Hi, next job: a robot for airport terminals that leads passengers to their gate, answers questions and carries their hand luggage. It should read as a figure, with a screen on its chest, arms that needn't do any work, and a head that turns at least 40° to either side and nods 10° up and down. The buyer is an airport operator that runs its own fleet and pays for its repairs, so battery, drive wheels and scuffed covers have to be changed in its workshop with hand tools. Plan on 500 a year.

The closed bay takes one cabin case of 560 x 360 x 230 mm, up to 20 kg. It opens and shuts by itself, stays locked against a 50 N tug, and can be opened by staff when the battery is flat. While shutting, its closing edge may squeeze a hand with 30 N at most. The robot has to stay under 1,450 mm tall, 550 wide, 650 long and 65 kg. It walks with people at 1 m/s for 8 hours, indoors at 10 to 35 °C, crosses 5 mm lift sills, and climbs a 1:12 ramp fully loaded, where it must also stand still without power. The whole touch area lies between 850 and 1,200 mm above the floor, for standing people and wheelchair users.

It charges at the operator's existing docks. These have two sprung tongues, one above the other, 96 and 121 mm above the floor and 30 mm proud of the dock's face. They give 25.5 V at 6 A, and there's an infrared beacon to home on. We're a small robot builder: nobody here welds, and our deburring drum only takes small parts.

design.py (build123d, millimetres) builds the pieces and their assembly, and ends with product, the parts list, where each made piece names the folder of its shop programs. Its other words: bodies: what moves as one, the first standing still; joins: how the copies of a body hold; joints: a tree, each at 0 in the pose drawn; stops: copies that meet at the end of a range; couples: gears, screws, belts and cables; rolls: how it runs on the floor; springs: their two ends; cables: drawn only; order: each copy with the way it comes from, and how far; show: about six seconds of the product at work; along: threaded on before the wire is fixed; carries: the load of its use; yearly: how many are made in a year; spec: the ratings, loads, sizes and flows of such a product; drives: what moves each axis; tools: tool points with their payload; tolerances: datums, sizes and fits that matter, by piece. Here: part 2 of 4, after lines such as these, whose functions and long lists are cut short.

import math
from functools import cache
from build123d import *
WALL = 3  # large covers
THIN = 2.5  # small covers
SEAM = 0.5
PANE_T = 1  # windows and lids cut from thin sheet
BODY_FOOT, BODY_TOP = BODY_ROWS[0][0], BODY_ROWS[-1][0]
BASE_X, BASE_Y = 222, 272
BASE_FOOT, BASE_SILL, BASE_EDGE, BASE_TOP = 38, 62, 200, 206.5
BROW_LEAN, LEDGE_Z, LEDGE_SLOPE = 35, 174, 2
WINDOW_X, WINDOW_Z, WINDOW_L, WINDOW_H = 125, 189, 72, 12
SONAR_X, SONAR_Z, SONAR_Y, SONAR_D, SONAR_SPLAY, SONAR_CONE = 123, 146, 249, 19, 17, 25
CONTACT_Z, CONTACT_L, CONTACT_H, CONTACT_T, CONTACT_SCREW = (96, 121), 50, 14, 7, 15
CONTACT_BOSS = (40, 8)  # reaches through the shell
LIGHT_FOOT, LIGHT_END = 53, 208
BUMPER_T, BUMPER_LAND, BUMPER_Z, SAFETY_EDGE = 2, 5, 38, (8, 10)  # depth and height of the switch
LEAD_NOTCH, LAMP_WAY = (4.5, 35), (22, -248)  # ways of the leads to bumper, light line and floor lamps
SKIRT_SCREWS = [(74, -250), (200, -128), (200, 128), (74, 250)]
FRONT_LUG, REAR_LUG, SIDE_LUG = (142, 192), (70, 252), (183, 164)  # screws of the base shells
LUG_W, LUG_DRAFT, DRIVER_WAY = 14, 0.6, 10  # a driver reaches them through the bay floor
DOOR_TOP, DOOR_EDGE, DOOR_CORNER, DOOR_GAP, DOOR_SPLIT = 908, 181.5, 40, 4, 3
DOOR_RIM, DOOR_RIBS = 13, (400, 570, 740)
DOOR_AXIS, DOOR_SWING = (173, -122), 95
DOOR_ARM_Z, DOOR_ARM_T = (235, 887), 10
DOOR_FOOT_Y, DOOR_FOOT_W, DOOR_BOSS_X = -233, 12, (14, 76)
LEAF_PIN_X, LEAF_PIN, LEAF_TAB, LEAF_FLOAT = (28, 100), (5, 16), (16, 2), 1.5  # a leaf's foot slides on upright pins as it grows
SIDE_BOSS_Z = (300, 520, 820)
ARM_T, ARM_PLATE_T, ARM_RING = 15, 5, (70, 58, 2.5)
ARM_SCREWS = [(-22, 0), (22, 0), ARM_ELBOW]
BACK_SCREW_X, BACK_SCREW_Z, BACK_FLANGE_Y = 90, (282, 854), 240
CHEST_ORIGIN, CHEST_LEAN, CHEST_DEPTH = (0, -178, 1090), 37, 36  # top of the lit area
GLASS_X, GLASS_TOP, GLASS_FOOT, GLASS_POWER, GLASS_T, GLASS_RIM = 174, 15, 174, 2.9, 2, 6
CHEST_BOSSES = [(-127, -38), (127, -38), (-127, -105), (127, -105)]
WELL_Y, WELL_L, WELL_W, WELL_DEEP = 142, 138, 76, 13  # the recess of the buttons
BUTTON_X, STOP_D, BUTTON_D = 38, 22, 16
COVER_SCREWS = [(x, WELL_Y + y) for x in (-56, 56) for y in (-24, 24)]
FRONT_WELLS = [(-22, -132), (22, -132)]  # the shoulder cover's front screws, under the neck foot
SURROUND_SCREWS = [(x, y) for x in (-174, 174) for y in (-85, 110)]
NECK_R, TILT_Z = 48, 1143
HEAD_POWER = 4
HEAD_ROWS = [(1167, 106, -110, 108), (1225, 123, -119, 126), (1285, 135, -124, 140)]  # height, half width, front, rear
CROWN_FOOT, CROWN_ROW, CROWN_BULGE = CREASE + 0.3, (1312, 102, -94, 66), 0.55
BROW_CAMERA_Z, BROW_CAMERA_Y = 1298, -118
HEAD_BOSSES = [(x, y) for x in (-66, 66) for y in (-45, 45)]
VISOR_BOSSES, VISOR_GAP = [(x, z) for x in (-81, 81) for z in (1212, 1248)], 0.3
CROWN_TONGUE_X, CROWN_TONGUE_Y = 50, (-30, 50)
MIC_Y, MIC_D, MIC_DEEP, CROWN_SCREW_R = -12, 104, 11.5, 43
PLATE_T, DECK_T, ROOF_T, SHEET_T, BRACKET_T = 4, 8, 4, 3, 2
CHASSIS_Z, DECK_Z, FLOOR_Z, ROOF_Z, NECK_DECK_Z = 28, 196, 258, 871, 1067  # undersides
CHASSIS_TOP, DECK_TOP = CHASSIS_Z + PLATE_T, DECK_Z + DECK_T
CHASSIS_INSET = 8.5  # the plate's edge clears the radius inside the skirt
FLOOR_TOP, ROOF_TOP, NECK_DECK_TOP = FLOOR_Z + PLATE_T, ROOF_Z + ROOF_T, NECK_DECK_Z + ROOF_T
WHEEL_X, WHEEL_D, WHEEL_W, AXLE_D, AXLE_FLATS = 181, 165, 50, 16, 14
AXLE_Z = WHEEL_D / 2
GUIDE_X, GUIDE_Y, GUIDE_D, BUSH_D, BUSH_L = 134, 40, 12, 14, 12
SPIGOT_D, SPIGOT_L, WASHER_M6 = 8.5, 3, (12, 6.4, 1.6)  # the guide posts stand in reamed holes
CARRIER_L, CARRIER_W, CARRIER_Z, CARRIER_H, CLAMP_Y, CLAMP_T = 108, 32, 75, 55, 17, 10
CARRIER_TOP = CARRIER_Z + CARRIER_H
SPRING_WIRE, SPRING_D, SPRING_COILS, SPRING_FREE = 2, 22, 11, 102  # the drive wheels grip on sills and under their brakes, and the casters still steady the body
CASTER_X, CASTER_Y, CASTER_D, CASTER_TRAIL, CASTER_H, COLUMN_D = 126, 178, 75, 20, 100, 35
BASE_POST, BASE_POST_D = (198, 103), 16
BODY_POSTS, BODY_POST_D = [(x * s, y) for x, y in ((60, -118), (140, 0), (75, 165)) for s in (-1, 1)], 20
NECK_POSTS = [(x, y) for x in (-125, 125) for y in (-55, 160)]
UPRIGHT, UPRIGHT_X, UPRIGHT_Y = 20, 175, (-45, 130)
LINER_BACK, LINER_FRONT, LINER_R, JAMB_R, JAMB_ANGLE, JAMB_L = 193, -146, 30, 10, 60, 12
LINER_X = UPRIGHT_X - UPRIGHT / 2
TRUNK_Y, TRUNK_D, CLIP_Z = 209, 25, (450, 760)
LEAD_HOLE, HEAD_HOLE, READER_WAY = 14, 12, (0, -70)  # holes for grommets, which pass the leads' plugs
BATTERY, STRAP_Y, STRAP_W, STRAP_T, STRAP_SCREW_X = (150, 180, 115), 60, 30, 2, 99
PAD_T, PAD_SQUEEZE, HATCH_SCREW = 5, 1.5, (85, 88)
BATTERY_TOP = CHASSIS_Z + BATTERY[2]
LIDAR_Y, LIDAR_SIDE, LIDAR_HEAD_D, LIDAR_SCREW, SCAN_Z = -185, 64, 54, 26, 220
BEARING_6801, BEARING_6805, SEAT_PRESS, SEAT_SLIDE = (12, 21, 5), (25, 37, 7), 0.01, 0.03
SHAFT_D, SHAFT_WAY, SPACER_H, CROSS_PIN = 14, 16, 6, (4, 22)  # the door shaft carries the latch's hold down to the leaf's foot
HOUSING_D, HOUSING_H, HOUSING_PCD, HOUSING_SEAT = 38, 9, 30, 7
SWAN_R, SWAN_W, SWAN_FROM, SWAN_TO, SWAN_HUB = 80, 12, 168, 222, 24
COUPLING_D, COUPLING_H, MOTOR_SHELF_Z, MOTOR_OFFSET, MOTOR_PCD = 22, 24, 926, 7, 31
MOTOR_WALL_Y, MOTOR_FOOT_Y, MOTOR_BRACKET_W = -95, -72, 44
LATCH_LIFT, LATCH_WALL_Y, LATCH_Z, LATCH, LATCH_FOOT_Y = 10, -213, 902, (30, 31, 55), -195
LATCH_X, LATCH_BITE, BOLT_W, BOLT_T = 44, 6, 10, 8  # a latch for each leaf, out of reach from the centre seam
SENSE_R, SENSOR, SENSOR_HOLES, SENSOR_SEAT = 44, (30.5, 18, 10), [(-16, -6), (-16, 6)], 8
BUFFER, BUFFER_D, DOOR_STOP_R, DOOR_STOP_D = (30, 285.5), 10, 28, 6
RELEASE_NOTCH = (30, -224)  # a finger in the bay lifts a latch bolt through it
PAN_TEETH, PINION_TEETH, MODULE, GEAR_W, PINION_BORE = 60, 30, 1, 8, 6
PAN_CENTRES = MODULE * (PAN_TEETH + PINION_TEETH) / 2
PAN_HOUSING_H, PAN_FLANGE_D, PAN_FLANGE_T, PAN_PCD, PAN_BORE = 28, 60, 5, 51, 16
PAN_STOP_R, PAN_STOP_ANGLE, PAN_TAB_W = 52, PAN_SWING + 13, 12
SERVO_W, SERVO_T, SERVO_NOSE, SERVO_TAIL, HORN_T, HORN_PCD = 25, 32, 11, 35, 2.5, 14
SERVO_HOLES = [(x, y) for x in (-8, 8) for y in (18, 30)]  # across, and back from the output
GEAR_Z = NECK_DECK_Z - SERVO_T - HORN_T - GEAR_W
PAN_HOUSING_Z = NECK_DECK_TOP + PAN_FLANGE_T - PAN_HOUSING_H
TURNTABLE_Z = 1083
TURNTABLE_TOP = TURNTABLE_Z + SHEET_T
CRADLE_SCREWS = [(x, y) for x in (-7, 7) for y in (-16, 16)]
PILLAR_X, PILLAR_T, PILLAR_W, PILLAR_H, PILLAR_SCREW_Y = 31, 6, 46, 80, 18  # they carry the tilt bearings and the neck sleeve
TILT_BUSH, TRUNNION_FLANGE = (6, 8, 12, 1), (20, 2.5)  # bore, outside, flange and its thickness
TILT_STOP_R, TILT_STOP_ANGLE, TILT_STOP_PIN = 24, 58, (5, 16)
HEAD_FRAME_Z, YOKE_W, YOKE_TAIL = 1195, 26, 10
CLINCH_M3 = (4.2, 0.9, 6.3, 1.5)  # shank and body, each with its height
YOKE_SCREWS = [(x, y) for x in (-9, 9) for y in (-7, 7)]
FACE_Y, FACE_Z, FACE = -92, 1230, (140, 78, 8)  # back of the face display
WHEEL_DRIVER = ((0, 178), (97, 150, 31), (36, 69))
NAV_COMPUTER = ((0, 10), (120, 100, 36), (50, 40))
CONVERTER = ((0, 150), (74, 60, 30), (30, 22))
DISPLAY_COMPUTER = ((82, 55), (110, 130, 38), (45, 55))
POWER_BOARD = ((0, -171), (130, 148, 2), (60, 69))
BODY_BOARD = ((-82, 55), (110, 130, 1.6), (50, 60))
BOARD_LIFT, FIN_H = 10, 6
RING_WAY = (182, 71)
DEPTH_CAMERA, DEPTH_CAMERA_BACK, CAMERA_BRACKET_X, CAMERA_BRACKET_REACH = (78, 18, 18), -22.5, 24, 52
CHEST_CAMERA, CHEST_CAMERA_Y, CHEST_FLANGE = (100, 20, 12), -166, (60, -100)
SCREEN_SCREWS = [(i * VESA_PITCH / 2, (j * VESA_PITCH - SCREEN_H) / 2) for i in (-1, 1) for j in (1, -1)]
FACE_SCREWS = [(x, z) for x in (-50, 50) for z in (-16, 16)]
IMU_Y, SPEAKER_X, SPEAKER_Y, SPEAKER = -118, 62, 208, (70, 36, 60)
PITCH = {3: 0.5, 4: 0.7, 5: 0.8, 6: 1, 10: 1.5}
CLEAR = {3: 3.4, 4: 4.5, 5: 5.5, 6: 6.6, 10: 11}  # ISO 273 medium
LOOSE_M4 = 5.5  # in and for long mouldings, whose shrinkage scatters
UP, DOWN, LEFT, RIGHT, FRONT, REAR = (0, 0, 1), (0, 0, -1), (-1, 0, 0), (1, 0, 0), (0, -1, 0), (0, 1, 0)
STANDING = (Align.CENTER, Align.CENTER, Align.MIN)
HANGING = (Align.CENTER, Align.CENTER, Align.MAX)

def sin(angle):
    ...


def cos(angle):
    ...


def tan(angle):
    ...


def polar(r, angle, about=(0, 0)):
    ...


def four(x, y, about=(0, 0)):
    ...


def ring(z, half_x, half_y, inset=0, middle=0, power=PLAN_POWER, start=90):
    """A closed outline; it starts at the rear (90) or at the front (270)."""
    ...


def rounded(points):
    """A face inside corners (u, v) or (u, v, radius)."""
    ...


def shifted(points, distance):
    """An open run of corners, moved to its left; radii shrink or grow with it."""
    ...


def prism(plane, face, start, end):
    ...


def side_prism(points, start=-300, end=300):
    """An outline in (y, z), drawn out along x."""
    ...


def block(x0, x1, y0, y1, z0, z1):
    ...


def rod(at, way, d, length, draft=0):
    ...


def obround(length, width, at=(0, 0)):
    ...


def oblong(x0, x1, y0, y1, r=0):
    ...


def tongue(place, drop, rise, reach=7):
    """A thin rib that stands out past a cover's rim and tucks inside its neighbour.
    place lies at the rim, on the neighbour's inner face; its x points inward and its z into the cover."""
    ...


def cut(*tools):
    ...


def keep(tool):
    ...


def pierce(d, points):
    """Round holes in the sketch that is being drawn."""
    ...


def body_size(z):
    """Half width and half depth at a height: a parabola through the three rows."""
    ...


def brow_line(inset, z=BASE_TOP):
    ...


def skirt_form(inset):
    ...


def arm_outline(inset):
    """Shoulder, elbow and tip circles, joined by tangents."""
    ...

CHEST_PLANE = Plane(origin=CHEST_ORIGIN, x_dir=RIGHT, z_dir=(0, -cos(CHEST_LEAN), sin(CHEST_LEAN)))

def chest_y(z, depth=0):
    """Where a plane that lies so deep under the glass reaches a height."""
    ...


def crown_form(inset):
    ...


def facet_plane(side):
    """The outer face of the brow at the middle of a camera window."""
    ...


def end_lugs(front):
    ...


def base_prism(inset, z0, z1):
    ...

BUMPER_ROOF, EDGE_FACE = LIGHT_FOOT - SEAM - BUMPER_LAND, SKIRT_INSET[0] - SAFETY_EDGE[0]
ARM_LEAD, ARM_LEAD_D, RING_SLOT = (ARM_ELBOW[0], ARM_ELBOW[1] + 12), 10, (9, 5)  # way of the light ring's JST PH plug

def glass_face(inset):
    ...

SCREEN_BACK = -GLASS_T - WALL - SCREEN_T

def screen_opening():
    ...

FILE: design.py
CROWN_SCREWS = [polar(CROWN_SCREW_R, 45 + 90 * k, (0, MIC_Y)) for k in range(4)]
CROWN_FLOOR = CROWN_ROW[0] - MIC_DEEP
BROW_EYE = Plane(origin=(0, BROW_CAMERA_Y, BROW_CAMERA_Z), x_dir=RIGHT, z_dir=(0, -cos(3), sin(3)))


def crown_tongues():
    """They tuck inside the head shell and the face window."""
    _, half_x, front, rear = HEAD_ROWS[-1]
    half_y, middle, across = (rear - front) / 2, (rear + front) / 2, lambda u: (1 - u ** HEAD_POWER) ** (1 / HEAD_POWER)
    places = [((s * (half_x * across((y - middle) / half_y) - THIN), y), (-s, 0, 0)) for s in (-1, 1) for y in CROWN_TONGUE_Y]
    places += [((x, middle + s * (half_y * across(x / half_x) - THIN)), (0, -s, 0)) for s in (-1, 1) for x in (-CROWN_TONGUE_X, CROWN_TONGUE_X)]
    return [tongue(Plane(origin=(*at, CROWN_FOOT), x_dir=way, z_dir=UP), 4, 20) & crown_form(0.6) for at, way in places]


@cache
def crown_moulding():
    with BuildPart() as crown:
        add(crown_form(0))
        split(bisect_by=Plane.XY.offset(CROWN_FOOT))
        cut(crown_form(THIN), rod((0, MIC_Y, CROWN_ROW[0] - 1), UP, MIC_D, 2))
        cut(*[rod((*at, CROWN_FLOOR + 1), DOWN, CLEAR[3], THIN + 2) for at in CROWN_SCREWS])
        add(crown_tongues())
    return crown.part


@cache
def make_crown():
    with BuildPart() as crown:
        add(crown_moulding())
        cut(BROW_EYE * rod((0, 0, 4), DOWN, 12, THIN + 5), rod((0, MIC_Y, CROWN_FLOOR + 1), DOWN, 12, THIN + 2))
    return crown.part


# ---------------------------------------------------------------- cut and bent sheet
def folded(run, t, r):
    """The section of a bent sheet: run gives the corners of one face, and the sheet lies to its left."""
    ways = [Vector(b) - Vector(a) for a, b in zip(run, run[1:])]
    face = [run[0], *[(*p, r + t if a.cross(b).Z > 0 else r) for p, a, b in zip(run[1:], ways, ways[1:])], run[-1]]
    return rounded(face + shifted(face, t)[::-1])


def bore(d, points, way=UP, length=12):
    """Round holes through a sheet, each about a point."""
    cut(*[rod(Vector(at) - Vector(way) * (length / 2), way, d, length) for at in points])


def both(points):
    """The points of the left side, then those of the right."""
    return [(s * p[0], *p[1:]) for s in (-1, 1) for p in points]


def pattern(unit):
    middle, _, pitch = unit
    return four(*pitch, middle)


def camera_bracket_place(side):
    """Under the deck, square to a facet of the brow; its y runs into the base."""
    facet = facet_plane(side)
    at = facet.from_local_coords((-side * CAMERA_BRACKET_X, 0, 0))
    return Plane(origin=(at.X, at.Y, DECK_Z), x_dir=facet.x_dir, z_dir=UP)


GUIDES = both([(GUIDE_X, -GUIDE_Y), (GUIDE_X, GUIDE_Y)])
CASTERS = four(CASTER_X, CASTER_Y)
UPRIGHTS = both([(UPRIGHT_X, y) for y in UPRIGHT_Y])
LUGS = [*end_lugs(True), *[(x, -y) for x, y in end_lugs(False)], *four(*SIDE_LUG)]
HOUSING_HOLES = [polar(HOUSING_PCD / 2, a) for a in (-60, 60)]
HOUSING_SCREWS = both([(DOOR_AXIS[0] + u, DOOR_AXIS[1] + v) for u, v in HOUSING_HOLES])
CAMERA_BRACKET_SCREWS = [tuple(camera_bracket_place(s).from_local_coords((x, CAMERA_BRACKET_REACH, 0)))[:2] for s in (-1, 1) for x in (-8, 8)]
MOTOR_X = DOOR_AXIS[0] - MOTOR_OFFSET
MOTOR_FEET = both([(MOTOR_X - 13, MOTOR_FOOT_Y), (MOTOR_X + 13, MOTOR_FOOT_Y)])
END_SWITCHES = [polar(SENSE_R, SWAN_FROM + turn, DOOR_AXIS) for turn in (0, DOOR_SWING)]
SWITCH_SCREWS = both([(x + u, y + v) for x, y in END_SWITCHES for u, v in SENSOR_HOLES])
BUFFERS = both([polar(*BUFFER, DOOR_AXIS)])
SPEAKER_SCREWS = both([(SPEAKER_X - 25, SPEAKER_Y), (SPEAKER_X + 25, SPEAKER_Y)])
PAN_SCREWS = [polar(PAN_PCD / 2, a) for a in (30, 150, 270)]
PAN_SERVO_SCREWS = [(x, PAN_CENTRES + y) for x, y in SERVO_HOLES]
PAN_STOPS = both([polar(PAN_STOP_R, 270 + PAN_STOP_ANGLE)])
PILLAR_SCREWS = four(PILLAR_X, PILLAR_SCREW_Y)
LATCHES, LATCH_FEET = both([(LATCH_X, LATCH_WALL_Y)]), both([(LATCH_X, LATCH_FOOT_Y)])
BACK_SCREWS = [(x, BACK_FLANGE_Y, z) for z in BACK_SCREW_Z for x in (-BACK_SCREW_X, BACK_SCREW_X)]


@cache
def make_chassis_plate():
    with BuildPart() as plate:
        with BuildSketch():
            add(Face(ring(0, BASE_X, BASE_Y, CHASSIS_INSET)))
            cut(*[oblong(x - 45, x + 45, -78, 78, 8) for x in (-WHEEL_X - 14, WHEEL_X + 14)])
            RectangleRounded(BATTERY[0] + 2, BATTERY[1] + 2, 4, mode=Mode.SUBTRACT)
            pierce(CASTER_D + 2 * CASTER_TRAIL + 7, CASTERS)
            pierce(SPIGOT_D, GUIDES)
            pierce(CLEAR[6], four(*BASE_POST))
            pierce(CLEAR[4], pattern(WHEEL_DRIVER))
            pierce(4, both(SKIRT_SCREWS) + four(STRAP_SCREW_X, STRAP_Y) + four(*HATCH_SCREW))
            pierce(3, pattern(POWER_BOARD))
            pierce(LEAD_HOLE, both([LAMP_WAY]))
            pierce(12, four(GUIDE_X, CLAMP_Y))  # a key reaches the axle screws
        extrude(amount=PLATE_T)
    return plate.part


@cache
def make_battery_hatch():
    """The pack stands on it, and comes out downward with it."""
    with BuildPart() as hatch:
        with BuildSketch():
            RectangleRounded(2 * HATCH_SCREW[0] + 20, 2 * HATCH_SCREW[1] + 20, 10)
            pierce(CLEAR[4], four(*HATCH_SCREW))
        extrude(amount=SHEET_T)
    return hatch.part


@cache
def make_deck():
    """Closes the base, carries the casters below and is the floor of the lidar slot."""
    line = brow_line(WALL + 1, DECK_TOP)
    with BuildPart() as plate:
        with BuildSketch():
            add(Face(ring(0, BASE_X, BASE_Y, 9.3)))
            cut(rounded([*line, (line[-1][0], -300), (line[0][0], -300)]))
            pierce(CLEAR[10], CASTERS)
            pierce(SPIGOT_D, GUIDES)
            pierce(CLEAR[6], four(*BASE_POST) + BODY_POSTS)
            pierce(CLEAR[4], pattern(NAV_COMPUTER) + pattern(CONVERTER) + four(LIDAR_SCREW, LIDAR_SCREW, (0, LIDAR_Y)) + both([(14, IMU_Y)]))
            pierce(4, LUGS + CAMERA_BRACKET_SCREWS)
            pierce(LIDAR_HEAD_D + 2, [(0, LIDAR_Y)])
            pierce(TRUNK_D, [(0, TRUNK_Y)])
        extrude(amount=DECK_T)
    return plate.part


def door_stop_slots():
    """The stop screws of the upper door arms run in them, and meet their ends just past the rubber buffers."""
    turns = [SWAN_FROM + k * (DOOR_SWING + 2) / 2 for k in range(3)]
    points = both([polar(DOOR_STOP_R, turn, DOOR_AXIS) for turn in turns])
    return [SlotArc(Edge.make_three_point_arc(*arc), DOOR_STOP_D + 1, mode=Mode.PRIVATE).face() for arc in (points[:3], points[3:])]


def shaft_slots():
    """Open to the sides: a door's hinge is pinned on the bench, and slides in whole."""
    return [obround(2 * SHAFT_WAY + 50, SHAFT_WAY, (x + math.copysign(SHAFT_WAY / 2 + 25, x), y)) for x, y in both([DOOR_AXIS])]


def bay_outline(z, inset):
    """Floor and roof of the bay: set back behind the doors, and cut straight at the rear."""
    sides = Face(ring(0, *body_size(z), inset)) & oblong(-250, 250, -DOOR_EDGE + 12, BACK_FLANGE_Y - 14)
    return sides + (Face(ring(0, *body_size(z), DOOR_RIM + 3)) & oblong(-250, 250, -300, 0))


@cache
def make_bay_floor():
    with BuildPart() as plate:
        with BuildSketch():
            add(bay_outline(FLOOR_TOP, 5))
            cut(*shaft_slots())
            pierce(CLEAR[6], BODY_POSTS + UPRIGHTS)
            pierce(CLEAR[4], HOUSING_SCREWS)
            pierce(DRIVER_WAY, end_lugs(True) + four(*SIDE_LUG))
            pierce(TRUNK_D, [(0, TRUNK_Y)])
        extrude(amount=PLATE_T)
        add(prism(Plane.YZ, folded([(BACK_FLANGE_Y - 15, 0), (BACK_FLANGE_Y, 0), (BACK_FLANGE_Y, 38)], PLATE_T, 5), -110, 110))
        bore(4, [(x, y, z - FLOOR_Z) for x, y, z in BACK_SCREWS[:2]], REAR)
    return plate.part


@cache
def make_bay_roof():
    with BuildPart() as plate:
        with BuildSketch():
            add(bay_outline(ROOF_TOP, 7))
            cut(*door_stop_slots(), *shaft_slots(), *[oblong(x - RELEASE_NOTCH[0] / 2, x + RELEASE_NOTCH[0] / 2, -300, RELEASE_NOTCH[1], 8) for x, _ in LATCHES])
            pierce(CLEAR[6], NECK_POSTS + UPRIGHTS)
            pierce(CLEAR[4], pattern(DISPLAY_COMPUTER) + SPEAKER_SCREWS + HOUSING_SCREWS)
            pierce(4, MOTOR_FEET + BUFFERS + LATCH_FEET)
            pierce(3, SWITCH_SCREWS + pattern(BODY_BOARD))
            pierce(LEAD_HOLE, both([RING_WAY]))
            pierce(TRUNK_D, [(0, TRUNK_Y)])
        extrude(amount=ROOF_T)
        add(prism(Plane.YZ, folded([(BACK_FLANGE_Y, -30), (BACK_FLANGE_Y, ROOF_T), (BACK_FLANGE_Y - 15, ROOF_T)], ROOF_T, 5), -110, 110))
        bore(4, [(x, y, z - ROOF_Z) for x, y, z in BACK_SCREWS[2:]], REAR)
    return plate.part


@cache
def make_neck_deck():
    half = [(32, -140, 6), (32, -112, 6), (184, -112, 10), (184, 126, 10), (140, 184, 10)]
    with BuildPart() as plate:
        with BuildSketch():
            add(rounded(half + [(-x, y, r) for x, y, r in reversed(half)]))
            cut(*[oblong(x - 45, x + 45, -30, 95, 15) for x in (-115, 115)])
            pierce(44.2, [(0, 0)])
            pierce(23, [(0, PAN_CENTRES), *both([(BUTTON_X, WELL_Y)])])
            pierce(36, [(0, WELL_Y)])
            pierce(LEAD_HOLE, [READER_WAY])
            pierce(CLEAR[6], NECK_POSTS)
            pierce(CLEAR[3], PAN_SERVO_SCREWS)
            pierce(8, PILLAR_SCREWS)  # a driver reaches them
            pierce(4, SURROUND_SCREWS + COVER_SCREWS + FRONT_WELLS + both([CHEST_FLANGE]) + PAN_STOPS)
            pierce(3, PAN_SCREWS)
        extrude(amount=ROOF_T)
    return plate.part


LINER_SCREWS = both([(LINER_X - WALL, y, z) for y in UPRIGHT_Y for z in SIDE_BOSS_Z])


@cache
def make_bay_liner():
    """Three walls of the bay from one hot-bent sheet; its front edges flare toward the side shells."""
    half = [(LINER_X + (JAMB_L + 6) * sin(JAMB_ANGLE), LINER_FRONT - (JAMB_L + 6) * cos(JAMB_ANGLE)), (LINER_X, LINER_FRONT, JAMB_R), (LINER_X, LINER_BACK, LINER_R)]
    face = half + [(-p[0], *p[1:]) for p in reversed(half)]
    with BuildPart() as liner:
        extrude(rounded(face + shifted(face, WALL)[::-1]), ROOF_Z - FLOOR_TOP - 1)
        bore(LOOSE_M4, [(x, y, z - FLOOR_TOP) for x, y, z in LINER_SCREWS], RIGHT)
    return liner.part


MAT_T, MAT_HOLE, MAT_HOLES = 3, 13, BODY_POSTS + end_lugs(True)


@cache
def make_bay_mat():
    inside = LINER_X - WALL - 1
    with BuildPart() as mat:
        with BuildSketch():
            add(oblong(-inside, inside, -320, LINER_BACK - WALL - 1, LINER_R - WALL))
            keep(Face(ring(0, *body_size(FLOOR_TOP), DOOR_RIM + 6)))
            pierce(MAT_HOLE, MAT_HOLES)
        extrude(amount=MAT_T)
    return mat.part


STRAP_INSIDE = BATTERY_TOP + PAD_T - PAD_SQUEEZE - CHASSIS_TOP


@cache
def make_battery_strap():
    wall, toe = BATTERY[0] / 2 + 1, STRAP_SCREW_X + 9
    with BuildPart() as strap:
        add(prism(Plane.XZ, folded([(-toe, 0), (-wall, 0), (-wall, STRAP_INSIDE), (wall, STRAP_INSIDE), (wall, 0), (toe, 0)], STRAP_T, 2), -STRAP_W / 2, STRAP_W / 2))
        bore(CLEAR[4], both([(STRAP_SCREW_X, 0, 0)]))
    return strap.part


@cache
def make_axle_cap():
    with BuildPart() as cap:
        with BuildSketch():
            RectangleRounded(CARRIER_W, 2 * CLAMP_Y + 20, 5)
            pierce(CLEAR[6], [(0, -CLAMP_Y), (0, CLAMP_Y)])
        extrude(amount=CLAMP_T)
    return cap.part


@cache
def make_contact_strip():
    """Screwed metal to metal onto the boss of a charging contact, it holds it in the shell; the lead is soldered to its middle."""
    with BuildPart() as strip:
        with BuildSketch():
            add(obround(CONTACT_L, CONTACT_H))
            pierce(CLEAR[3], both([(CONTACT_SCREW, 0)]))
        extrude(amount=BRACKET_T)
    return strip.part


def behind_facet(up, out):
    """A point given on the slope of a facet, as (into the base, height above the deck's underside)."""
    return up * sin(BROW_LEAN) - out * cos(BROW_LEAN), WINDOW_Z - DECK_Z + up * cos(BROW_LEAN) + out * sin(BROW_LEAN)


@cache
def make_camera_bracket():
    foot = behind_facet(-8, DEPTH_CAMERA_BACK)
    corner = (foot[0] - foot[1] * tan(BROW_LEAN), 0)
    with BuildPart() as bracket:
        add(prism(Plane.YZ, folded([(CAMERA_BRACKET_REACH + 8, 0), corner, foot], BRACKET_T, 2), -15, 15))
        bore(CLEAR[4], both([(8, CAMERA_BRACKET_REACH, 0)]))
        bore(CLEAR[3], both([(8, *behind_facet(0, DEPTH_CAMERA_BACK))]), (0, -cos(BROW_LEAN), sin(BROW_LEAN)))
    return bracket.part


@cache
def make_camera_window():
    with BuildPart() as pane:
        extrude(oblong(-WINDOW_L / 2 - 4, WINDOW_L / 2 + 4, -9, 9, 3), PANE_T)
    return pane.part


@cache
def make_door_arm():
    """The arm of a door, about its shaft: it reaches round the side shell's edge when the leaf is open."""
    inner, outer, half = SWAN_R - SWAN_W / 2, SWAN_R + SWAN_W / 2, SWAN_W / 2
    front, tip = DOOR_FOOT_Y - DOOR_AXIS[1], DOOR_SPLIT + 1 - DOOR_AXIS[0]
    with BuildPart() as arm:
        with BuildSketch():
            with BuildLine():
                CenterArc((0, 0), SWAN_R, SWAN_FROM, SWAN_TO - SWAN_FROM)
            trace(line_width=SWAN_W)
            add(Rot(0, 0, SWAN_FROM) * oblong(0, SWAN_R, -half, half))
            knee = polar(SWAN_R, SWAN_TO)
            add(oblong(knee[0] - half, knee[0] + half, front + half, knee[1]))
            add(rounded([(tip, front), (knee[0] + half, front, half), (knee[0] + half, front + DOOR_FOOT_W), (tip, front + DOOR_FOOT_W)]))
            with Locations(polar(SWAN_R, SWAN_FROM), knee):
                Circle(half + 1.5)
            Circle(SWAN_HUB / 2)
            pierce(BEARING_6801[0], [(0, 0)])
            pierce(DOOR_STOP_D, [polar(DOOR_STOP_R, SWAN_FROM)])
            pierce(LEAF_PIN[0], [(x - DOOR_AXIS[0], front + half) for x in LEAF_PIN_X])
        extrude(amount=DOOR_ARM_T / 2, both=True)
        bore(CROSS_PIN[0], [(0, 0, 0)], REAR, SWAN_HUB + 2)
        bore(CLEAR[4], [(x - DOOR_AXIS[0], front + half, 0) for x in DOOR_BOSS_X], REAR, DOOR_FOOT_W + 2)
    return arm.part


@cache
def make_motor_bracket():
    """About the gearmotor's middle; the slot takes its output boss on either side."""
    wall, toe, shelf = MOTOR_WALL_Y - DOOR_AXIS[1], MOTOR_FOOT_Y - DOOR_AXIS[1], MOTOR_SHELF_Z - ROOF_TOP
    with BuildPart() as bracket:
        add(prism(Plane.YZ, folded([(-22, shelf), (wall, shelf), (wall, 0), (toe + 9, 0)], SHEET_T, 4), -MOTOR_BRACKET_W / 2, MOTOR_BRACKET_W / 2))
        cut(prism(Plane.XY, obround(2 * MOTOR_OFFSET + 12.4, 12.4), shelf - 1, shelf + 5))
        bore(CLEAR[3], [(0, s * MOTOR_PCD / 2, shelf) for s in (-1, 1)])
        bore(CLEAR[4], both([(13, toe, 0)]))
    return bracket.part


LATCH_HOLES = [(-9, 22), (9, 22)]  # in a latch's back: across and up
LATCH_SCREWS = [(x + u, y + BRACKET_T, LATCH_Z + v) for x, y in LATCHES for u, v in LATCH_HOLES]


@cache
def make_latch_bracket():
    toe, half = LATCH_FOOT_Y - LATCH_WALL_Y, LATCH_X + LATCH[0] / 2 + 2
    with BuildPart() as bracket:
        add(prism(Plane.YZ, folded([(0, LATCH_Z + 32 - ROOF_TOP), (0, 0), (toe + 9, 0)], BRACKET_T, 2), -half, half))
        bore(CLEAR[4], both([(LATCH_X, toe, 0)]))
        bore(CLEAR[3], [(x, 0, z - ROOF_TOP) for x, _, z in LATCH_SCREWS], REAR)
    return bracket.part


CHEST_CAMERA_SCREWS = both([(35, CHEST_CAMERA_Y)])


@cache
def make_chest_bracket():
    """Lies behind the screen, in the chest's coordinates; its flange sits level on the neck deck."""
    level = NECK_DECK_TOP + BRACKET_T
    corner, toe = (CHEST_PLANE.to_local_coords(Vector(0, y, level)) for y in (chest_y(level, -SCREEN_BACK), CHEST_FLANGE[1] + 12))
    nose = CHEST_CAMERA_Y - 8
    with BuildPart() as bracket:
        add(prism(Plane.YZ, folded([(toe.Y, toe.Z), (corner.Y, SCREEN_BACK), (nose, SCREEN_BACK)], BRACKET_T, 2), -136, 136))
        for s in (-1, 1):
            cut(prism(Plane.XY, rounded([(s * 140, -112), (s * 50, nose - 1), (s * 140, nose - 1)]), -25, -10))
        cut(prism(Plane.XY, oblong(-22, 22, -84, -52, 6), -25, -10))
        bore(CLEAR[4], [(*at, SCREEN_BACK) for at in SCREEN_SCREWS + CHEST_BOSSES])
        bore(CLEAR[3], [(*at, SCREEN_BACK) for at in CHEST_CAMERA_SCREWS])
        bore(CLEAR[4], [CHEST_PLANE.to_local_coords(Vector(*at, level)) for at in both([CHEST_FLANGE]) + FRONT_WELLS], (0, cos(CHEST_LEAN), sin(CHEST_LEAN)))
    return bracket.part


@cache
def make_chest_window():
    """The black glass round the screen. The display's own touch glass lies flush in its opening"""
    with BuildPart() as glass:
        extrude(glass_face(0), GLASS_T, dir=UP)
        cut(prism(Plane.XY, screen_opening(), -1, GLASS_T + 1))
    return glass.part


@cache
def make_arm_plate():
    with BuildPart() as plate:
        with BuildSketch():
            add(arm_outline(1.5))
            pierce(5, ARM_SCREWS)
            pierce(ARM_LEAD_D, [ARM_LEAD])
        extrude(amount=ARM_PLATE_T)
    return plate.part


@cache
def make_turntable():
    with BuildPart() as table:
        with BuildSketch():
            Circle(NECK_R - 3)
            add(oblong(-PAN_TAB_W / 2, PAN_TAB_W / 2, -PAN_STOP_R - 5, 0, 2))  # meets the two stop posts
            pierce(PAN_BORE, [(0, 0)])
            pierce(CLEAR[3], CRADLE_SCREWS + PILLAR_SCREWS)
        extrude(amount=SHEET_T)
    return table.part


@cache
def make_tilt_cradle():
    side, top = SERVO_T / 2 + BRACKET_T, TILT_Z - TURNTABLE_TOP - 13
    with BuildPart() as cradle:
        add(prism(Plane.XZ, folded([(-side, top), (-side, 0), (side, 0), (side, top)], BRACKET_T, 2), -22, 22))
        bore(PAN_BORE, [(0, 0, 0)])
        bore(CLEAR[3], [(*at, 0) for at in CRADLE_SCREWS])
        bore(CLEAR[3], [(0, y, TILT_Z - TURNTABLE_TOP - down) for y, down in SERVO_HOLES], RIGHT, 2 * side + 2)
    return cradle.part


PILLAR_AXIS, PILLAR_THREAD = TILT_Z - TURNTABLE_TOP, 8
TILT_STOPS = [polar(TILT_STOP_R, 90 + s * TILT_STOP_ANGLE, (0, PILLAR_AXIS)) for s in (-1, 1)]
PILLAR_HOLES = [((0, PILLAR_H, 0), FRONT), *[((y, 0, 0), REAR) for y in (-PILLAR_SCREW_Y, PILLAR_SCREW_Y)]]


@cache
def make_tilt_pillar():
    """Drawn lying. It has the bush's seat, holes for the two pins that stop the yoke's leg, and a window to the servo's screws."""
    (ear, z), _ = TILT_STOPS
    half = [(PILLAR_W / 2, 0), (PILLAR_W / 2, z - 14, 10), (ear + 5.5, z - 4, 5), (ear + 5.5, z + 4, 5), (8, PILLAR_H, 3)]
    with BuildPart() as pillar:
        with BuildSketch():
            add(rounded(half + [(-p[0], *p[1:]) for p in reversed(half)]))
            cut(oblong(-13, 13, PILLAR_AXIS - 35, PILLAR_AXIS - 13, 4))
            pierce(TILT_BUSH[1], [(0, PILLAR_AXIS)])
            pierce(TILT_STOP_PIN[0], TILT_STOPS)
        extrude(amount=PILLAR_T / 2, both=True)
        cut(*[tapped_hole(at, way, 3, PILLAR_THREAD) for at, way in PILLAR_HOLES])
    return pillar.part


YOKE_X = SERVO_T / 2 + HORN_T + BRACKET_T

@cache
def make_tilt_yoke():
    """About the tilt axis. The edges of its legs meet the pillars' pins just past the tilt range."""
    top = HEAD_FRAME_Z - TILT_Z
    with BuildPart() as yoke:
        add(prism(Plane.XZ, folded([(YOKE_X, -YOKE_TAIL), (YOKE_X, top), (-YOKE_X, top), (-YOKE_X, -YOKE_TAIL)], BRACKET_T, 2), -YOKE_W / 2, YOKE_W / 2))
        bore(HEAD_HOLE, [(0, 0, top)])
        bore(CLINCH_M3[0], [(*at, top) for at in YOKE_SCREWS])
        bore(CLEAR[3], [(0, s * HORN_PCD / 2, 0) for s in (-1, 1)], RIGHT, 2 * YOKE_X + 2)
    return yoke.part


@cache
def make_head_frame():
    rise = FACE_Z - HEAD_FRAME_Z
    with BuildPart() as frame:
        add(prism(Plane.YZ, folded([(FACE_Y, rise + 26), (FACE_Y, 0), (55, 0)], SHEET_T, 4), -88, 88))
        bore(HEAD_HOLE, [(0, 0, 0)])
        bore(CLEAR[3], [(*at, 0) for at in YOKE_SCREWS])
        bore(CLEAR[4], [(*at, 0) for at in HEAD_BOSSES])
        bore(3, [(*at, 0) for at in CROWN_SCREWS])
        bore(CLEAR[3], [(x, FACE_Y, rise + z) for x, z in FACE_SCREWS] + [(x, FACE_Y, z - HEAD_FRAME_Z) for x, z in VISOR_BOSSES], REAR)
        cut(prism(Plane.XZ, oblong(-30, 30, rise - 14, rise + 14, 5), -FACE_Y - 5, -FACE_Y + 5))
    return frame.part


@cache
def make_microphone_cover():
    with BuildPart() as cover:
        with BuildSketch():
            Circle(MIC_D / 2 - 0.3)
            with PolarLocations(30, 6):
                Circle(1.5, mode=Mode.SUBTRACT)
        extrude(amount=PANE_T)
    return cover.part


def tapped_hole(at, way, d, depth):
    """A blind thread at its major diameter, with the tap drill's run-on and point."""
    core, deep = d - PITCH[d], depth + 3 * PITCH[d]
    section = rounded([(0, 0), (d / 2, 0), (d / 2, depth), (core / 2, depth), (core / 2, deep), (0, deep + core / 2 / tan(59))])
    return Plane(origin=at, z_dir=way) * Solid.revolve(Plane.XZ * section, 360, Axis.Z)


def turned(profile):
    """A piece from its half section, as (diameter, height)."""
    with BuildPart() as piece:
        with BuildSketch(Plane.XZ):
            add(rounded([(p[0] / 2, *p[1:]) for p in profile]))
        revolve(axis=Axis.Z)
    return piece.part


POST_CHAMFER = 0.5
POSTS = {  # diameter, length, thread, its depth
    "base": (BASE_POST_D, DECK_Z - CHASSIS_TOP, 6, 15),
    "guide": (GUIDE_D, DECK_Z - CHASSIS_TOP, 6, 15),
    "body": (BODY_POST_D, FLOOR_Z - DECK_TOP, 6, 15),
    "neck": (BASE_POST_D, NECK_DECK_Z - ROOF_TOP, 6, 15),
    "caster": (COLUMN_D, DECK_Z - CASTER_H, 10, 20),
}


def post(kind):
    d, length, thread, depth = POSTS[kind]
    with BuildPart() as bar:
        Cylinder(d / 2, length, align=STANDING)
        chamfer(bar.edges().filter_by(GeomType.CIRCLE), POST_CHAMFER)
        cut(tapped_hole((0, 0, 0), UP, thread, depth), tapped_hole((0, 0, length), DOWN, thread, depth))
    return bar.part


@cache
def make_base_post():
    return post("base")


def guide_post_end():
    """From the spigot's face to the shoulder that stands on the plate."""
    d = SPIGOT_D - 0.02
    return [(d - 0.8, -SPIGOT_L), (d, 0.4 - SPIGOT_L), (d, 0), (GUIDE_D - 1, 0), (GUIDE_D, POST_CHAMFER)]


@cache
def make_guide_post():
    _, length, thread, depth = POSTS["guide"]
    end = [(0, -SPIGOT_L), *guide_post_end()]
    with BuildPart() as bar:
        add(turned(end + [(d, length - z) for d, z in reversed(end)]))
        cut(tapped_hole((0, 0, -SPIGOT_L), UP, thread, depth), tapped_hole((0, 0, length + SPIGOT_L), DOWN, thread, depth))
    return bar.part


@cache
def make_body_post():
    return post("body")


@cache
def make_neck_post():
    return post("neck")


@cache
def make_caster_column():
    return post("caster")


def slot_profile():
    """A 20 x 20 aluminium section with two 6 mm T-slots; its other two faces are closed, for the screws. The outline and two chambers."""
    corner, chamber = [(9.2, -10), (10, -9.2)], [(8.2, -5.8), (7, -5.8), (4.4, -3.2), (4.4, 3.2), (7, 5.8), (8.2, 5.8)]
    slotted = [*corner, (10, -3), (8.2, -3), *chamber, (8.2, 3), (10, 3)]
    turn = lambda points, a: [(u * cos(a) - v * sin(a), u * sin(a) + v * cos(a)) for u, v in points]
    return turn(corner, 0) + turn(slotted, 90) + turn(corner, 180) + turn(slotted, 270), chamber, turn(chamber, 180)


UPRIGHT_L, UPRIGHT_CORE, UPRIGHT_THREAD = ROOF_Z - FLOOR_TOP, 5, 16


@cache
def make_upright():
    with BuildPart() as upright:
        with BuildSketch():
            outline, *chambers = map(rounded, slot_profile())
            add(outline)
            cut(*chambers)
            pierce(UPRIGHT_CORE, [(0, 0)])
        extrude(amount=UPRIGHT_L)
        cut(rod((0, 0, 0), UP, 6, UPRIGHT_THREAD), rod((0, 0, UPRIGHT_L), DOWN, 6, UPRIGHT_THREAD))
        bore(LOOSE_M4, [(0, 0, z - FLOOR_TOP) for z in SIDE_BOSS_Z], RIGHT, UPRIGHT + 2)
    return upright.part


COUPLING_Z = MOTOR_SHELF_Z - 3 - COUPLING_H
SHAFT_FOOT = DOOR_ARM_Z[0] - 1
SHAFT_L = COUPLING_Z + COUPLING_H / 2 - 0.5 - SHAFT_FOOT
PIN_Z = [*[z + DOOR_ARM_T / 2 for z in DOOR_ARM_Z], COUPLING_Z + COUPLING_H / 4]

# The lower bearing stands on its cup's lip and carries the door; the upper one floats 1 mm each way
DOOR_BEARING_Z = (DOOR_ARM_Z[0] + DOOR_ARM_T + SPACER_H, DOOR_ARM_Z[1] - SPACER_H - BEARING_6801[2])
JOURNALS = (DOOR_BEARING_Z[0] + BEARING_6801[2] - SHAFT_FOOT, SHAFT_FOOT + SHAFT_L - DOOR_BEARING_Z[1])


def door_shaft_end(length):
    """From the end to the shoulder: a sliding seat for arm and coupling, then the bearing's tight one."""
    bore_d, _, width = BEARING_6801
    slide, tight = bore_d - SEAT_SLIDE, bore_d + SEAT_PRESS / 2
    return [(slide - 2, 0), (slide, 1), (slide, length - width - 1), (tight, length - width - 0.5), (tight, length), (SHAFT_D - 0.4, length), (SHAFT_D, length + 0.2)]


@cache
def make_door_shaft():
    lower, upper = map(door_shaft_end, JOURNALS)
    with BuildPart() as shaft:
        add(turned([(0, 0), *lower, *[(d, SHAFT_L - z) for d, z in reversed(upper)], (0, SHAFT_L)]))
        bore(CROSS_PIN[0], [(0, 0, z - SHAFT_FOOT) for z in PIN_Z], REAR, SHAFT_D)
    return shaft.part


SEAL_T, SEAL_W, SEAL_L = 2.5, 10, DOOR_TOP - BODY_FOOT - 4


@cache
def make_door_seal():
    """A soft edge that narrows the centre seam to 1 mm."""
    with BuildPart() as seal:
        Box(SEAL_T, SEAL_W, SEAL_L, align=STANDING)
    return seal.part


def coupling_profile():
    d, h, big = COUPLING_D, COUPLING_H, BEARING_6801[0]
    return [(big + 1, 0), (d - 1, 0), (d, 0.5), (d, h - 0.5), (d - 1, h), (7, h), (6, h - 0.5), (6, h / 2), (big, h / 2), (big, 0.5)]


@cache
def make_coupling():
    with BuildPart() as coupling:
        add(turned(coupling_profile()))
        bore(CROSS_PIN[0], [(0, 0, COUPLING_H / 4)], REAR, COUPLING_D + 2)
        cut(rod((0, 0, COUPLING_H * 3 / 4), FRONT, 4, COUPLING_D))
    return coupling.part


def bearing_cup_profile():
    seat, width = BEARING_6801[1] + SEAT_SLIDE, HOUSING_SEAT
    return [(seat + 0.8, 0), (HOUSING_D - 1, 0), (HOUSING_D, 0.5), (HOUSING_D, HOUSING_H - 0.5), (HOUSING_D - 1, HOUSING_H), (18, HOUSING_H), (18, width), (seat, width), (seat, 0.4)]


@cache
def make_bearing_cup():
    with BuildPart() as cup:
        add(turned(bearing_cup_profile()))
        bore(4, [(*at, HOUSING_H / 2) for at in HOUSING_HOLES])
    return cup.part


def pan_housing_profile():
    seat, width = BEARING_6805[1] + SEAT_SLIDE, BEARING_6805[2]
    h, flange, d = PAN_HOUSING_H, PAN_HOUSING_H - PAN_FLANGE_T, PAN_FLANGE_D
    outside = [(43, 0), (44, 0.5), (44, flange), (d, flange), (d, h - 0.5), (d - 1, h)]
    return [(seat + 0.8, 0), *outside, (seat + 0.8, h), (seat, h - 0.4), (seat, h - width), (33.5, h - width), (33.5, width), (seat, width), (seat, 0.4)]


@cache
def make_pan_housing():
    with BuildPart() as housing:
        add(turned(pan_housing_profile()))
        bore(CLEAR[3], [(*at, PAN_HOUSING_H - PAN_FLANGE_T / 2) for at in PAN_SCREWS], UP, PAN_FLANGE_T)
    return housing.part


HUB_D, HUB_SCREW_Z, RING_SHOULDER = 38, 14, 28.4
RING_GAP = 1  # the shaft's flange and the gear's hub bear on the inner rings, and stand so far off the outer ones
PAN_SHAFT_L = TURNTABLE_Z - GEAR_Z


def pan_shaft_profile():
    d, length, seat = BEARING_6805[0] + SEAT_PRESS / 2, PAN_SHAFT_L, PAN_HOUSING_Z + PAN_HOUSING_H - GEAR_Z
    outside = [(d - 1, 0), (d, 0.5), (d, seat), (RING_SHOULDER, seat), (RING_SHOULDER, seat + RING_GAP), (44, seat + RING_GAP), (44, length - 0.5), (43, length)]
    return [(PAN_BORE + 1, 0), *outside, (PAN_BORE + 1, length), (PAN_BORE, length - 0.5), (PAN_BORE, 0.5)]


@cache
def make_pan_shaft():
    with BuildPart() as shaft:
        add(turned(pan_shaft_profile()))
        bore(3, [(*at, PAN_SHAFT_L - 3) for at in CRADLE_SCREWS], UP, 6)
        cut(rod((0, 0, HUB_SCREW_Z), FRONT, 3, 20))
    return shaft.part


def trunnion_profile():
    """From the flange that lies on the yoke; its shoulder leaves 0.2 of end play at the bush."""
    (flange, t), journal, end = TRUNNION_FLANGE, TILT_BUSH[0] - SEAT_SLIDE, PILLAR_X + PILLAR_T / 2 - YOKE_X
    shoulder = end - PILLAR_T - TILT_BUSH[3] - 0.2
    return [(0, 0), (flange, 0), (flange, t), (8, t), (8, shoulder), (journal, shoulder), (journal, end - 0.5), (journal - 1, end), (0, end)]


TRUNNION_HOLES = [(0, -HORN_PCD / 2), (0, HORN_PCD / 2)]


@cache
def make_trunnion():
    with BuildPart() as trunnion:
        add(turned(trunnion_profile()))
        bore(CLEAR[3], [(*at, 0) for at in TRUNNION_HOLES])
    return trunnion.part


BACKLASH = 0.15


def gear_outline(teeth):
    """Involute teeth at 20 degrees, one of them on +x."""
    pitch = MODULE * teeth / 2
    base, tip, root = pitch * cos(20), pitch + MODULE, pitch - 1.25 * MODULE
    involute = lambda r: math.degrees(math.sqrt((r / base) ** 2 - 1) - math.acos(base / r))
    half = lambda r: 90 / teeth - math.degrees(BACKLASH / 2 / pitch) + involute(pitch) - involute(max(r, base))
    edges = []
    for k in range(teeth):
        middle, step = 360 * k / teeth, 360 / teeth
        up, down = ([polar(r, middle + s * half(r)) for r in (root, pitch, tip)] for s in (-1, 1))
        edges += [Edge.make_three_point_arc(*up), Edge.make_line(up[2], down[2]), Edge.make_three_point_arc(*down[::-1]), Edge.make_line(down[0], polar(root, middle + step - half(root)))]
    return Face(Wire(edges))


def pan_gear_profile():
    d, tip, top = BEARING_6805[0] + 0.05, MODULE * (PAN_TEETH + 2), PAN_HOUSING_Z - GEAR_Z
    return [(d + 0.8, 0), (tip, 0), (tip, GEAR_W), (HUB_D, GEAR_W), (HUB_D, top - RING_GAP), (RING_SHOULDER, top - RING_GAP), (RING_SHOULDER, top), (d + 0.8, top), (d, top - 0.4), (d, 0.4)]


@cache
def make_pan_gear():
    with BuildPart() as gear:
        add(turned(pan_gear_profile()))
        keep(prism(Plane.XY, gear_outline(PAN_TEETH), -1, 40))
        cut(rod((0, 0, HUB_SCREW_Z), FRONT, CLEAR[3], 20))
    return gear.part


HORN_HOLES = [polar(HORN_PCD / 2, 90 * k) for k in range(4)]


@cache
def make_pan_pinion():
    with BuildPart() as pinion:
        with BuildSketch():
            add(gear_outline(PINION_TEETH))
            pierce(PINION_BORE, [(0, 0)])
            pierce(CLEAR[3], HORN_HOLES)
        extrude(amount=GEAR_W)
    return pinion.part


CARRIER_R, CLAMP_THREAD, AXLE_SLOT = 8, 18, (AXLE_FLATS + 0.05, AXLE_Z + AXLE_D / 2 - CARRIER_Z)


@cache
def make_wheel_carrier():
    """Stands on its clamp face: a slot for the axle's flats between two bush bores."""
    with BuildPart() as carrier:
        with BuildSketch():
            RectangleRounded(CARRIER_W, CARRIER_L, CARRIER_R)
            pierce(BUSH_D, [(0, -GUIDE_Y), (0, GUIDE_Y)])
        extrude(amount=CARRIER_H)
        chamfer([edge for edge in carrier.edges().filter_by(GeomType.CIRCLE) if edge.is_closed], POST_CHAMFER)
        Box(CARRIER_W + 2, *AXLE_SLOT, align=STANDING, mode=Mode.SUBTRACT)
        cut(*[tapped_hole((0, y, 0), UP, 6, CLAMP_THREAD) for y in (-CLAMP_Y, CLAMP_Y)])
    return carrier.part


CONTACT_ROUND, CONTACT_THREAD = 5, 7


@cache
def make_charging_contact():
    """A domed charging contact, whose boss reaches through the shell to the strip. The dock's sprung tongues reach in over the bumper."""
    with BuildPart() as contact:
        extrude(obround(CONTACT_L, CONTACT_H), CONTACT_T)
        fillet(contact.faces().sort_by(Axis.Z)[-1].edges(), CONTACT_ROUND)
        extrude(obround(*CONTACT_BOSS), -WALL)
        cut(*[tapped_hole((x, 0, -WALL), UP, 3, CONTACT_THREAD) for x in (-CONTACT_SCREW, CONTACT_SCREW)])
    return contact.part


def tube(outside, inside, length):
    return turned([(inside, 0), (outside, 0), (outside, length), (inside, length)])


@cache
def make_spring():
    """The room that the coil takes as fitted"""
    return tube(SPRING_D, SPRING_D - 2 * SPRING_WIRE, DECK_Z - CARRIER_TOP)


def bare_board(board):
    _, (width, length, thickness), pitch = board
    with BuildPart() as bare:
        with BuildSketch():
            RectangleRounded(width, length, 3)
            pierce(3.2, four(*pitch))
        extrude(amount=thickness)
    return bare.part


@cache
def make_power_board():
    return bare_board(POWER_BOARD)


@cache
def make_body_board():
    return bare_board(BODY_BOARD)


# ---------------------------------------------------------------- bought parts
HEADS = {  # diameter and height by thread
    "ISO4762": {3: (5.5, 3), 4: (7, 4), 6: (10, 6)},
    "ISO7380": {3: (5.7, 1.65), 4: (7.6, 2.2), 6: (10.5, 3.3), 10: (17.5, 5.5)},
    "TAPPING": {2.9: (5.5, 2.4), 3.5: (6.6, 2.9), 4.2: (8, 3.5)},
}


def screw_size(standard):
    kind, size = standard.split()
    return kind, *map(float, size.lstrip("M").split("x"))


@cache
def make_screw(standard):
    kind, d, length = screw_size(standard)
    point = (0.2 * d, 0.8 * d) if kind == "TAPPING" else (0.78 * d, 0.12 * d)
    shank = [(0, -length), (point[0], -length), (d, point[1] - length), (d, 0)]
    wide, high = HEADS.get(kind, {}).get(d, (d, 0))
    head = {"ISO4762": [(wide, 0), (wide, 0.9 * high), (0.9 * wide, high)], "ISO7380": [(wide, 0), (wide, 0.15 * high), (0.9 * wide, 0.4 * high), (0.55 * wide, high)],
            "TAPPING": [(wide, 0), (wide, 0.58 * high), (0.65 * wide, high)], "ISO4026": []}[kind]
    with BuildPart() as screw:
        add(turned([*shank, *head, (0, high)]))
        with BuildSketch(Plane.XY.offset(high)):
            RegularPolygon({"ISO4762": 0.4, "ISO7380": 0.31}.get(kind, 0.25) * d, 6, major_radius=False)
        extrude(amount=-0.55 * (high or d), mode=Mode.SUBTRACT)
    return screw.part


@cache
def make_spring_pin(d, length):
    """ISO 8752, as it sits in its hole; without its slit"""
    tight = d + 0.04
    return turned([(0.6 * d, 0), (d - 0.6, 0), (tight, 0.6), (tight, length - 0.6), (d - 0.6, length), (0.6 * d, length)])


@cache
def make_clinch_nut():
    shank, deep, body, high = CLINCH_M3
    return turned([(3, -deep), (shank, -deep), (shank, 0), (body, 0), (body, high), (3, high)])


STANDOFFS = {3: (5.5, 5), 4: (7, 6)}  # across the flats and length of the stud, by thread


@cache
def make_standoff(length, d=3):
    """A hexagon spacer, with a stud below and a thread in its top."""
    flats, stud = STANDOFFS[d]
    with BuildPart() as standoff:
        with BuildSketch():
            RegularPolygon(flats / 2, 6, major_radius=False)
        extrude(amount=length)
        add(rod((0, 0, 0), DOWN, d, stud))
        cut(rod((0, 0, length), DOWN, d, 7))
    return standoff.part


@cache
def make_ring(bearing, outer):
    bore_d, outside, width = bearing
    parting = bore_d + 0.32 * (outside - bore_d)
    return tube(outside, parting + 0.1, width) if outer else tube(parting, bore_d, width)


@cache
def make_tube(outside, inside, length):
    return tube(outside, inside, length)


@cache
def make_tilt_bush():
    bore_d, outside, flange, t = TILT_BUSH
    return turned([(bore_d + 0.03, -t), (flange, -t), (flange, 0), (outside + 0.04, 0), (outside + 0.04, PILLAR_T), (bore_d + 0.03, PILLAR_T)])


@cache
def make_grommet(hole, sheet, wall=1.5):
    lip, way = hole + 2 * wall + 1, hole - 2 * wall
    return turned([(way, -2), (hole - 1, -2), (hole + 1.6, 0), (hole, 0), (hole, sheet), (lip, sheet), (lip, sheet + 2), (way, sheet + 2)])


@cache
def make_cable_bush():
    length, way, tight = SHEET_T + BRACKET_T, PAN_BORE - 2, PAN_BORE + 0.5
    return turned([(way, 0), (PAN_BORE - 0.6, 0), (tight, 0.8), (tight, length), (PAN_BORE + 4, length), (PAN_BORE + 4, length + 1), (way, length + 1)])


@cache
def make_harness_clip():
    """A loop round the trunk harness, on a pad that sticks to the back of the liner."""
    way, back = TRUNK_D - 5, LINER_BACK - TRUNK_Y
    with BuildPart() as clip:
        with BuildSketch():
            Circle(way / 2 + 1.5)
            add([oblong(-3, 3, back, 0), oblong(-14, 14, back, back + 2)])
            Circle(way / 2, mode=Mode.SUBTRACT)
        extrude(amount=14)
    return clip.part


AXLE_IN = WHEEL_X - GUIDE_X + CARRIER_W / 2 + 4
RIM_D = 128


@cache
def make_hub_stator():
    """Axle with two flats, and the wound stator and the brake inside the drum; z points outward."""
    with BuildPart() as stator:
        add(turned([(0, -AXLE_IN), (AXLE_D, -AXLE_IN), (AXLE_D, -15), (104, -15), (104, 15), (AXLE_D, 15), (AXLE_D, 20), (0, 20)]))
        cut(*[block(-10, 10, y, y + 3, -AXLE_IN, -WHEEL_W / 2 - 3) for y in (AXLE_FLATS / 2, -AXLE_FLATS / 2 - 3)])
    return stator.part


@cache
def make_hub_drum():
    shaft = AXLE_D + 0.1
    return turned([(shaft, -25), (40, -25), (48, -22), (RIM_D, -22), (RIM_D, 22), (70, 22), (56, 25), (0, 25), (0, 21), (shaft, 21), (shaft, 17), (105, 17), (105, -17), (shaft, -17)])


@cache
def make_tyre():
    half = WHEEL_W / 2
    return turned([(RIM_D, -half), (WHEEL_D, -half, 10), (WHEEL_D, half, 10), (RIM_D, half)])


@cache
def make_caster_stem():
    return turned([(0, CASTER_H - 17), (18, CASTER_H - 17), (18, CASTER_H - 14.1), (10, CASTER_H - 14.1), (10, CASTER_H - 8), (38, CASTER_H - 8), (38, CASTER_H), (10, CASTER_H), (10, CASTER_H + 15), (0, CASTER_H + 15)])


@cache
def make_caster_fork():
    axle, crown = (CASTER_TRAIL, CASTER_D / 2), CASTER_H - 14
    leg = [(-12, crown + 1), (axle[0] - 12, axle[1] - 9, 6), (axle[0] + 11, axle[1] - 9, 6), (axle[0] + 9, axle[1] + 22), (14, crown + 1)]
    with BuildPart() as fork:
        add(turned([(10.1, crown), (44, crown), (44, CASTER_H - 8), (10.1, CASTER_H - 8)]))
        add([side_prism(leg, x, x + 2.5) for x in (-15.7, 13.2)])
        add(rod((-17, *axle), RIGHT, 8, 34))
    return fork.part


@cache
def make_caster_wheel():
    return turned([(8.1, -13), (18, -13), (22, -10), (56, -10), (58, -12), (CASTER_D, -12, 6), (CASTER_D, 12, 6), (58, 12), (56, 10), (22, 10), (18, 13), (8.1, 13)])


@cache
def make_case(size, holes=(), thread=4, fins=0):
    """A boxed unit that stands on z = 0, with tapped holes in that face and cooling fins on the other."""
    width, length, height = size
    with BuildPart() as case:
        extrude(oblong(-width / 2, width / 2, -length / 2, length / 2, min(4, width / 5, length / 5)), height)
        if holes:
            cut(*[rod((*at, 0), UP, thread, min(8, height - 2)) for at in holes])
        if fins:
            with Locations((0, 0, height)), GridLocations(width / (fins + 1), 0, fins, 1):
                Box(width / (fins + 1) - 3, length + 2, FIN_H, align=HANGING, mode=Mode.SUBTRACT)
    return case.part


def make_unit(unit):
    _, size, pitch = unit
    return make_case(size, tuple(four(*pitch)), 4, 7)


LIDAR_HOLES, LIDAR_H = four(LIDAR_SCREW, LIDAR_SCREW), 45


@cache
def make_lidar():
    """Hangs under the deck; its optical head reaches into the slot."""
    scan = SCAN_Z - DECK_Z
    with BuildPart() as lidar:
        extrude(oblong(-LIDAR_SIDE / 2, LIDAR_SIDE / 2, -LIDAR_SIDE / 2, LIDAR_SIDE / 2, 6), -LIDAR_H)
        add(turned([(0, 0), (LIDAR_HEAD_D, 0), (LIDAR_HEAD_D, scan - 10), (LIDAR_HEAD_D - 6, scan + 11, 3), (0, scan + 11)]))
        cut(*[rod((*at, 0), DOWN, 4, 8) for at in LIDAR_HOLES])
    return lidar.part


@cache
def make_sonar():
    tight = SONAR_D + 0.5
    barb = [(SONAR_D - 0.5, -WALL - 4), (21, -WALL), (tight, -WALL)]
    return turned([(0, -22), (SONAR_D - 0.5, -22), *barb, (tight, 0), (21, 0), (21, 1.5), (16, 2.5), (16, 2), (0, 2)])


@cache
def make_eye():
    return turned([(0, -3), (8, -3), (8, 0), (5, 0), (5, WALL - 0.3, 1.5), (0, WALL - 0.3)])


def on_skirt(inset, z0, z1, end):
    """A flexible strip, as it lies on the front of the skirt."""
    with BuildPart() as strip:
        add(base_prism(inset, z0, z1))
        keep(block(-240, 240, -290, -end, 0, 100))
        cut(skirt_form(0))
    return strip.part


@cache
def make_light_line():
    return on_skirt(-0.5, LIGHT_FOOT, BASE_SILL - SEAM, LIGHT_END + 1)


@cache
def make_bumper_switch():
    return on_skirt(EDGE_FACE, BUMPER_Z - SAFETY_EDGE[1] / 2, BUMPER_Z + SAFETY_EDGE[1] / 2, LIGHT_END + 12)


GEARMOTOR_HOLES = [(0, -MOTOR_PCD / 2), (0, MOTOR_PCD / 2)]


@cache
def make_gearmotor():
    """A 37 mm spur gearmotor with its encoder, standing on its flange; the output lies toward +x."""
    with BuildPart() as motor:
        add(turned([(0, 0), (37, 0), (37, 27), (33, 27), (33, 58), (31, 58), (31, 70), (0, 70)]))
        add(rod((MOTOR_OFFSET, 0, 0), DOWN, 12, 5))
        cut(rod((MOTOR_OFFSET, 0, 8), DOWN, 6.05, 14), *[rod((*at, 0), UP, 3, 7) for at in GEARMOTOR_HOLES])
    return motor.part


@cache
def make_gearmotor_shaft():
    with BuildPart() as shaft:
        add(rod((0, 0, 8), DOWN, 6, 26))
        cut(block(-4, 4, -4, -2.5, -20, -6))
    return shaft.part


BOLT_Y = DOOR_FOOT_Y - 1 - BOLT_T / 2 - LATCH_WALL_Y
BOLT_HEAD = (14, 18)  # its collar inside the case, from and to


def bolt_bar(width, z0, z1, play=0):
    return block(-width / 2 - play, width / 2 + play, BOLT_Y - BOLT_T / 2 - play, BOLT_Y + BOLT_T / 2 + play, z0, z1)


@cache
def make_latch_case():
    """A solenoid latch whose bolt is sprung down; its back is at y = 0."""
    width, depth, height = LATCH
    with BuildPart() as case:
        add(block(-width / 2, width / 2, -depth, 0, 0, height))
        cut(bolt_bar(BOLT_W, 0, BOLT_HEAD[0], 0.05), bolt_bar(BOLT_W + 4, BOLT_HEAD[0], BOLT_HEAD[1] + LATCH_LIFT, 0.05))
        cut(*[rod((x, 0, z), FRONT, 3, 8) for x, z in LATCH_HOLES])
    return case.part


@cache
def make_latch_bolt():
    """Its front is bevelled at 45 degrees, so that a closing door's arm lifts it."""
    tip = DOOR_ARM_Z[1] + DOOR_ARM_T - LATCH_BITE - LATCH_Z
    with BuildPart() as bolt:
        add([bolt_bar(BOLT_W, tip, BOLT_HEAD[0]), bolt_bar(BOLT_W + 4, *BOLT_HEAD)])
        chamfer(bolt.edges().filter_by(Axis.X).group_by(Axis.Z)[0].sort_by(Axis.Y)[0], BOLT_T - 0.5)
    return bolt.part


@cache
def make_end_switch():
    """A flat inductive switch that looks up at the door arm, which passes 2 mm over it."""
    length, width, height = SENSOR
    with BuildPart() as switch:
        add(block(width / 2 - length, width / 2, -width / 2, width / 2, 0, height))
        cut(*[rod((*at, z), UP, d, height) for at in SENSOR_HOLES for d, z in ((3.2, 0), (6.4, SENSOR_SEAT))])
    return switch.part


@cache
def make_buffer():
    return turned([(0, -6), (4, -6), (4, 0), (BUFFER_D, 0), (BUFFER_D, 22, 2), (0, 22)])


@cache
def make_servo():
    """A bus servo about its output, which runs through the case along z."""
    with BuildPart() as servo:
        extrude(oblong(-SERVO_W / 2, SERVO_W / 2, -SERVO_NOSE, SERVO_TAIL, 2), SERVO_T / 2, both=True)
        bore(8.05, [(0, 0, 0)], UP, SERVO_T)
        for s in (-1, 1):
            cut(rod((0, 0, s * SERVO_T / 2), (0, 0, -s), 20.4, 4), *[rod((*at, s * SERVO_T / 2), (0, 0, -s), 3, 7) for at in SERVO_HOLES])
    return servo.part


HORN_FACE = SERVO_T / 2 + HORN_T


@cache
def make_servo_horn():
    root = SERVO_T / 2 - 3.95
    with BuildPart() as horn:
        add(turned([(0, -HORN_FACE), (20, -HORN_FACE), (20, -root), (8, -root), (8, root), (20, root), (20, HORN_FACE), (0, HORN_FACE)]))
        cut(*[rod((*at, s * HORN_FACE), (0, 0, -s), 3, 6) for at in HORN_HOLES for s in (-1, 1)])
    return horn.part
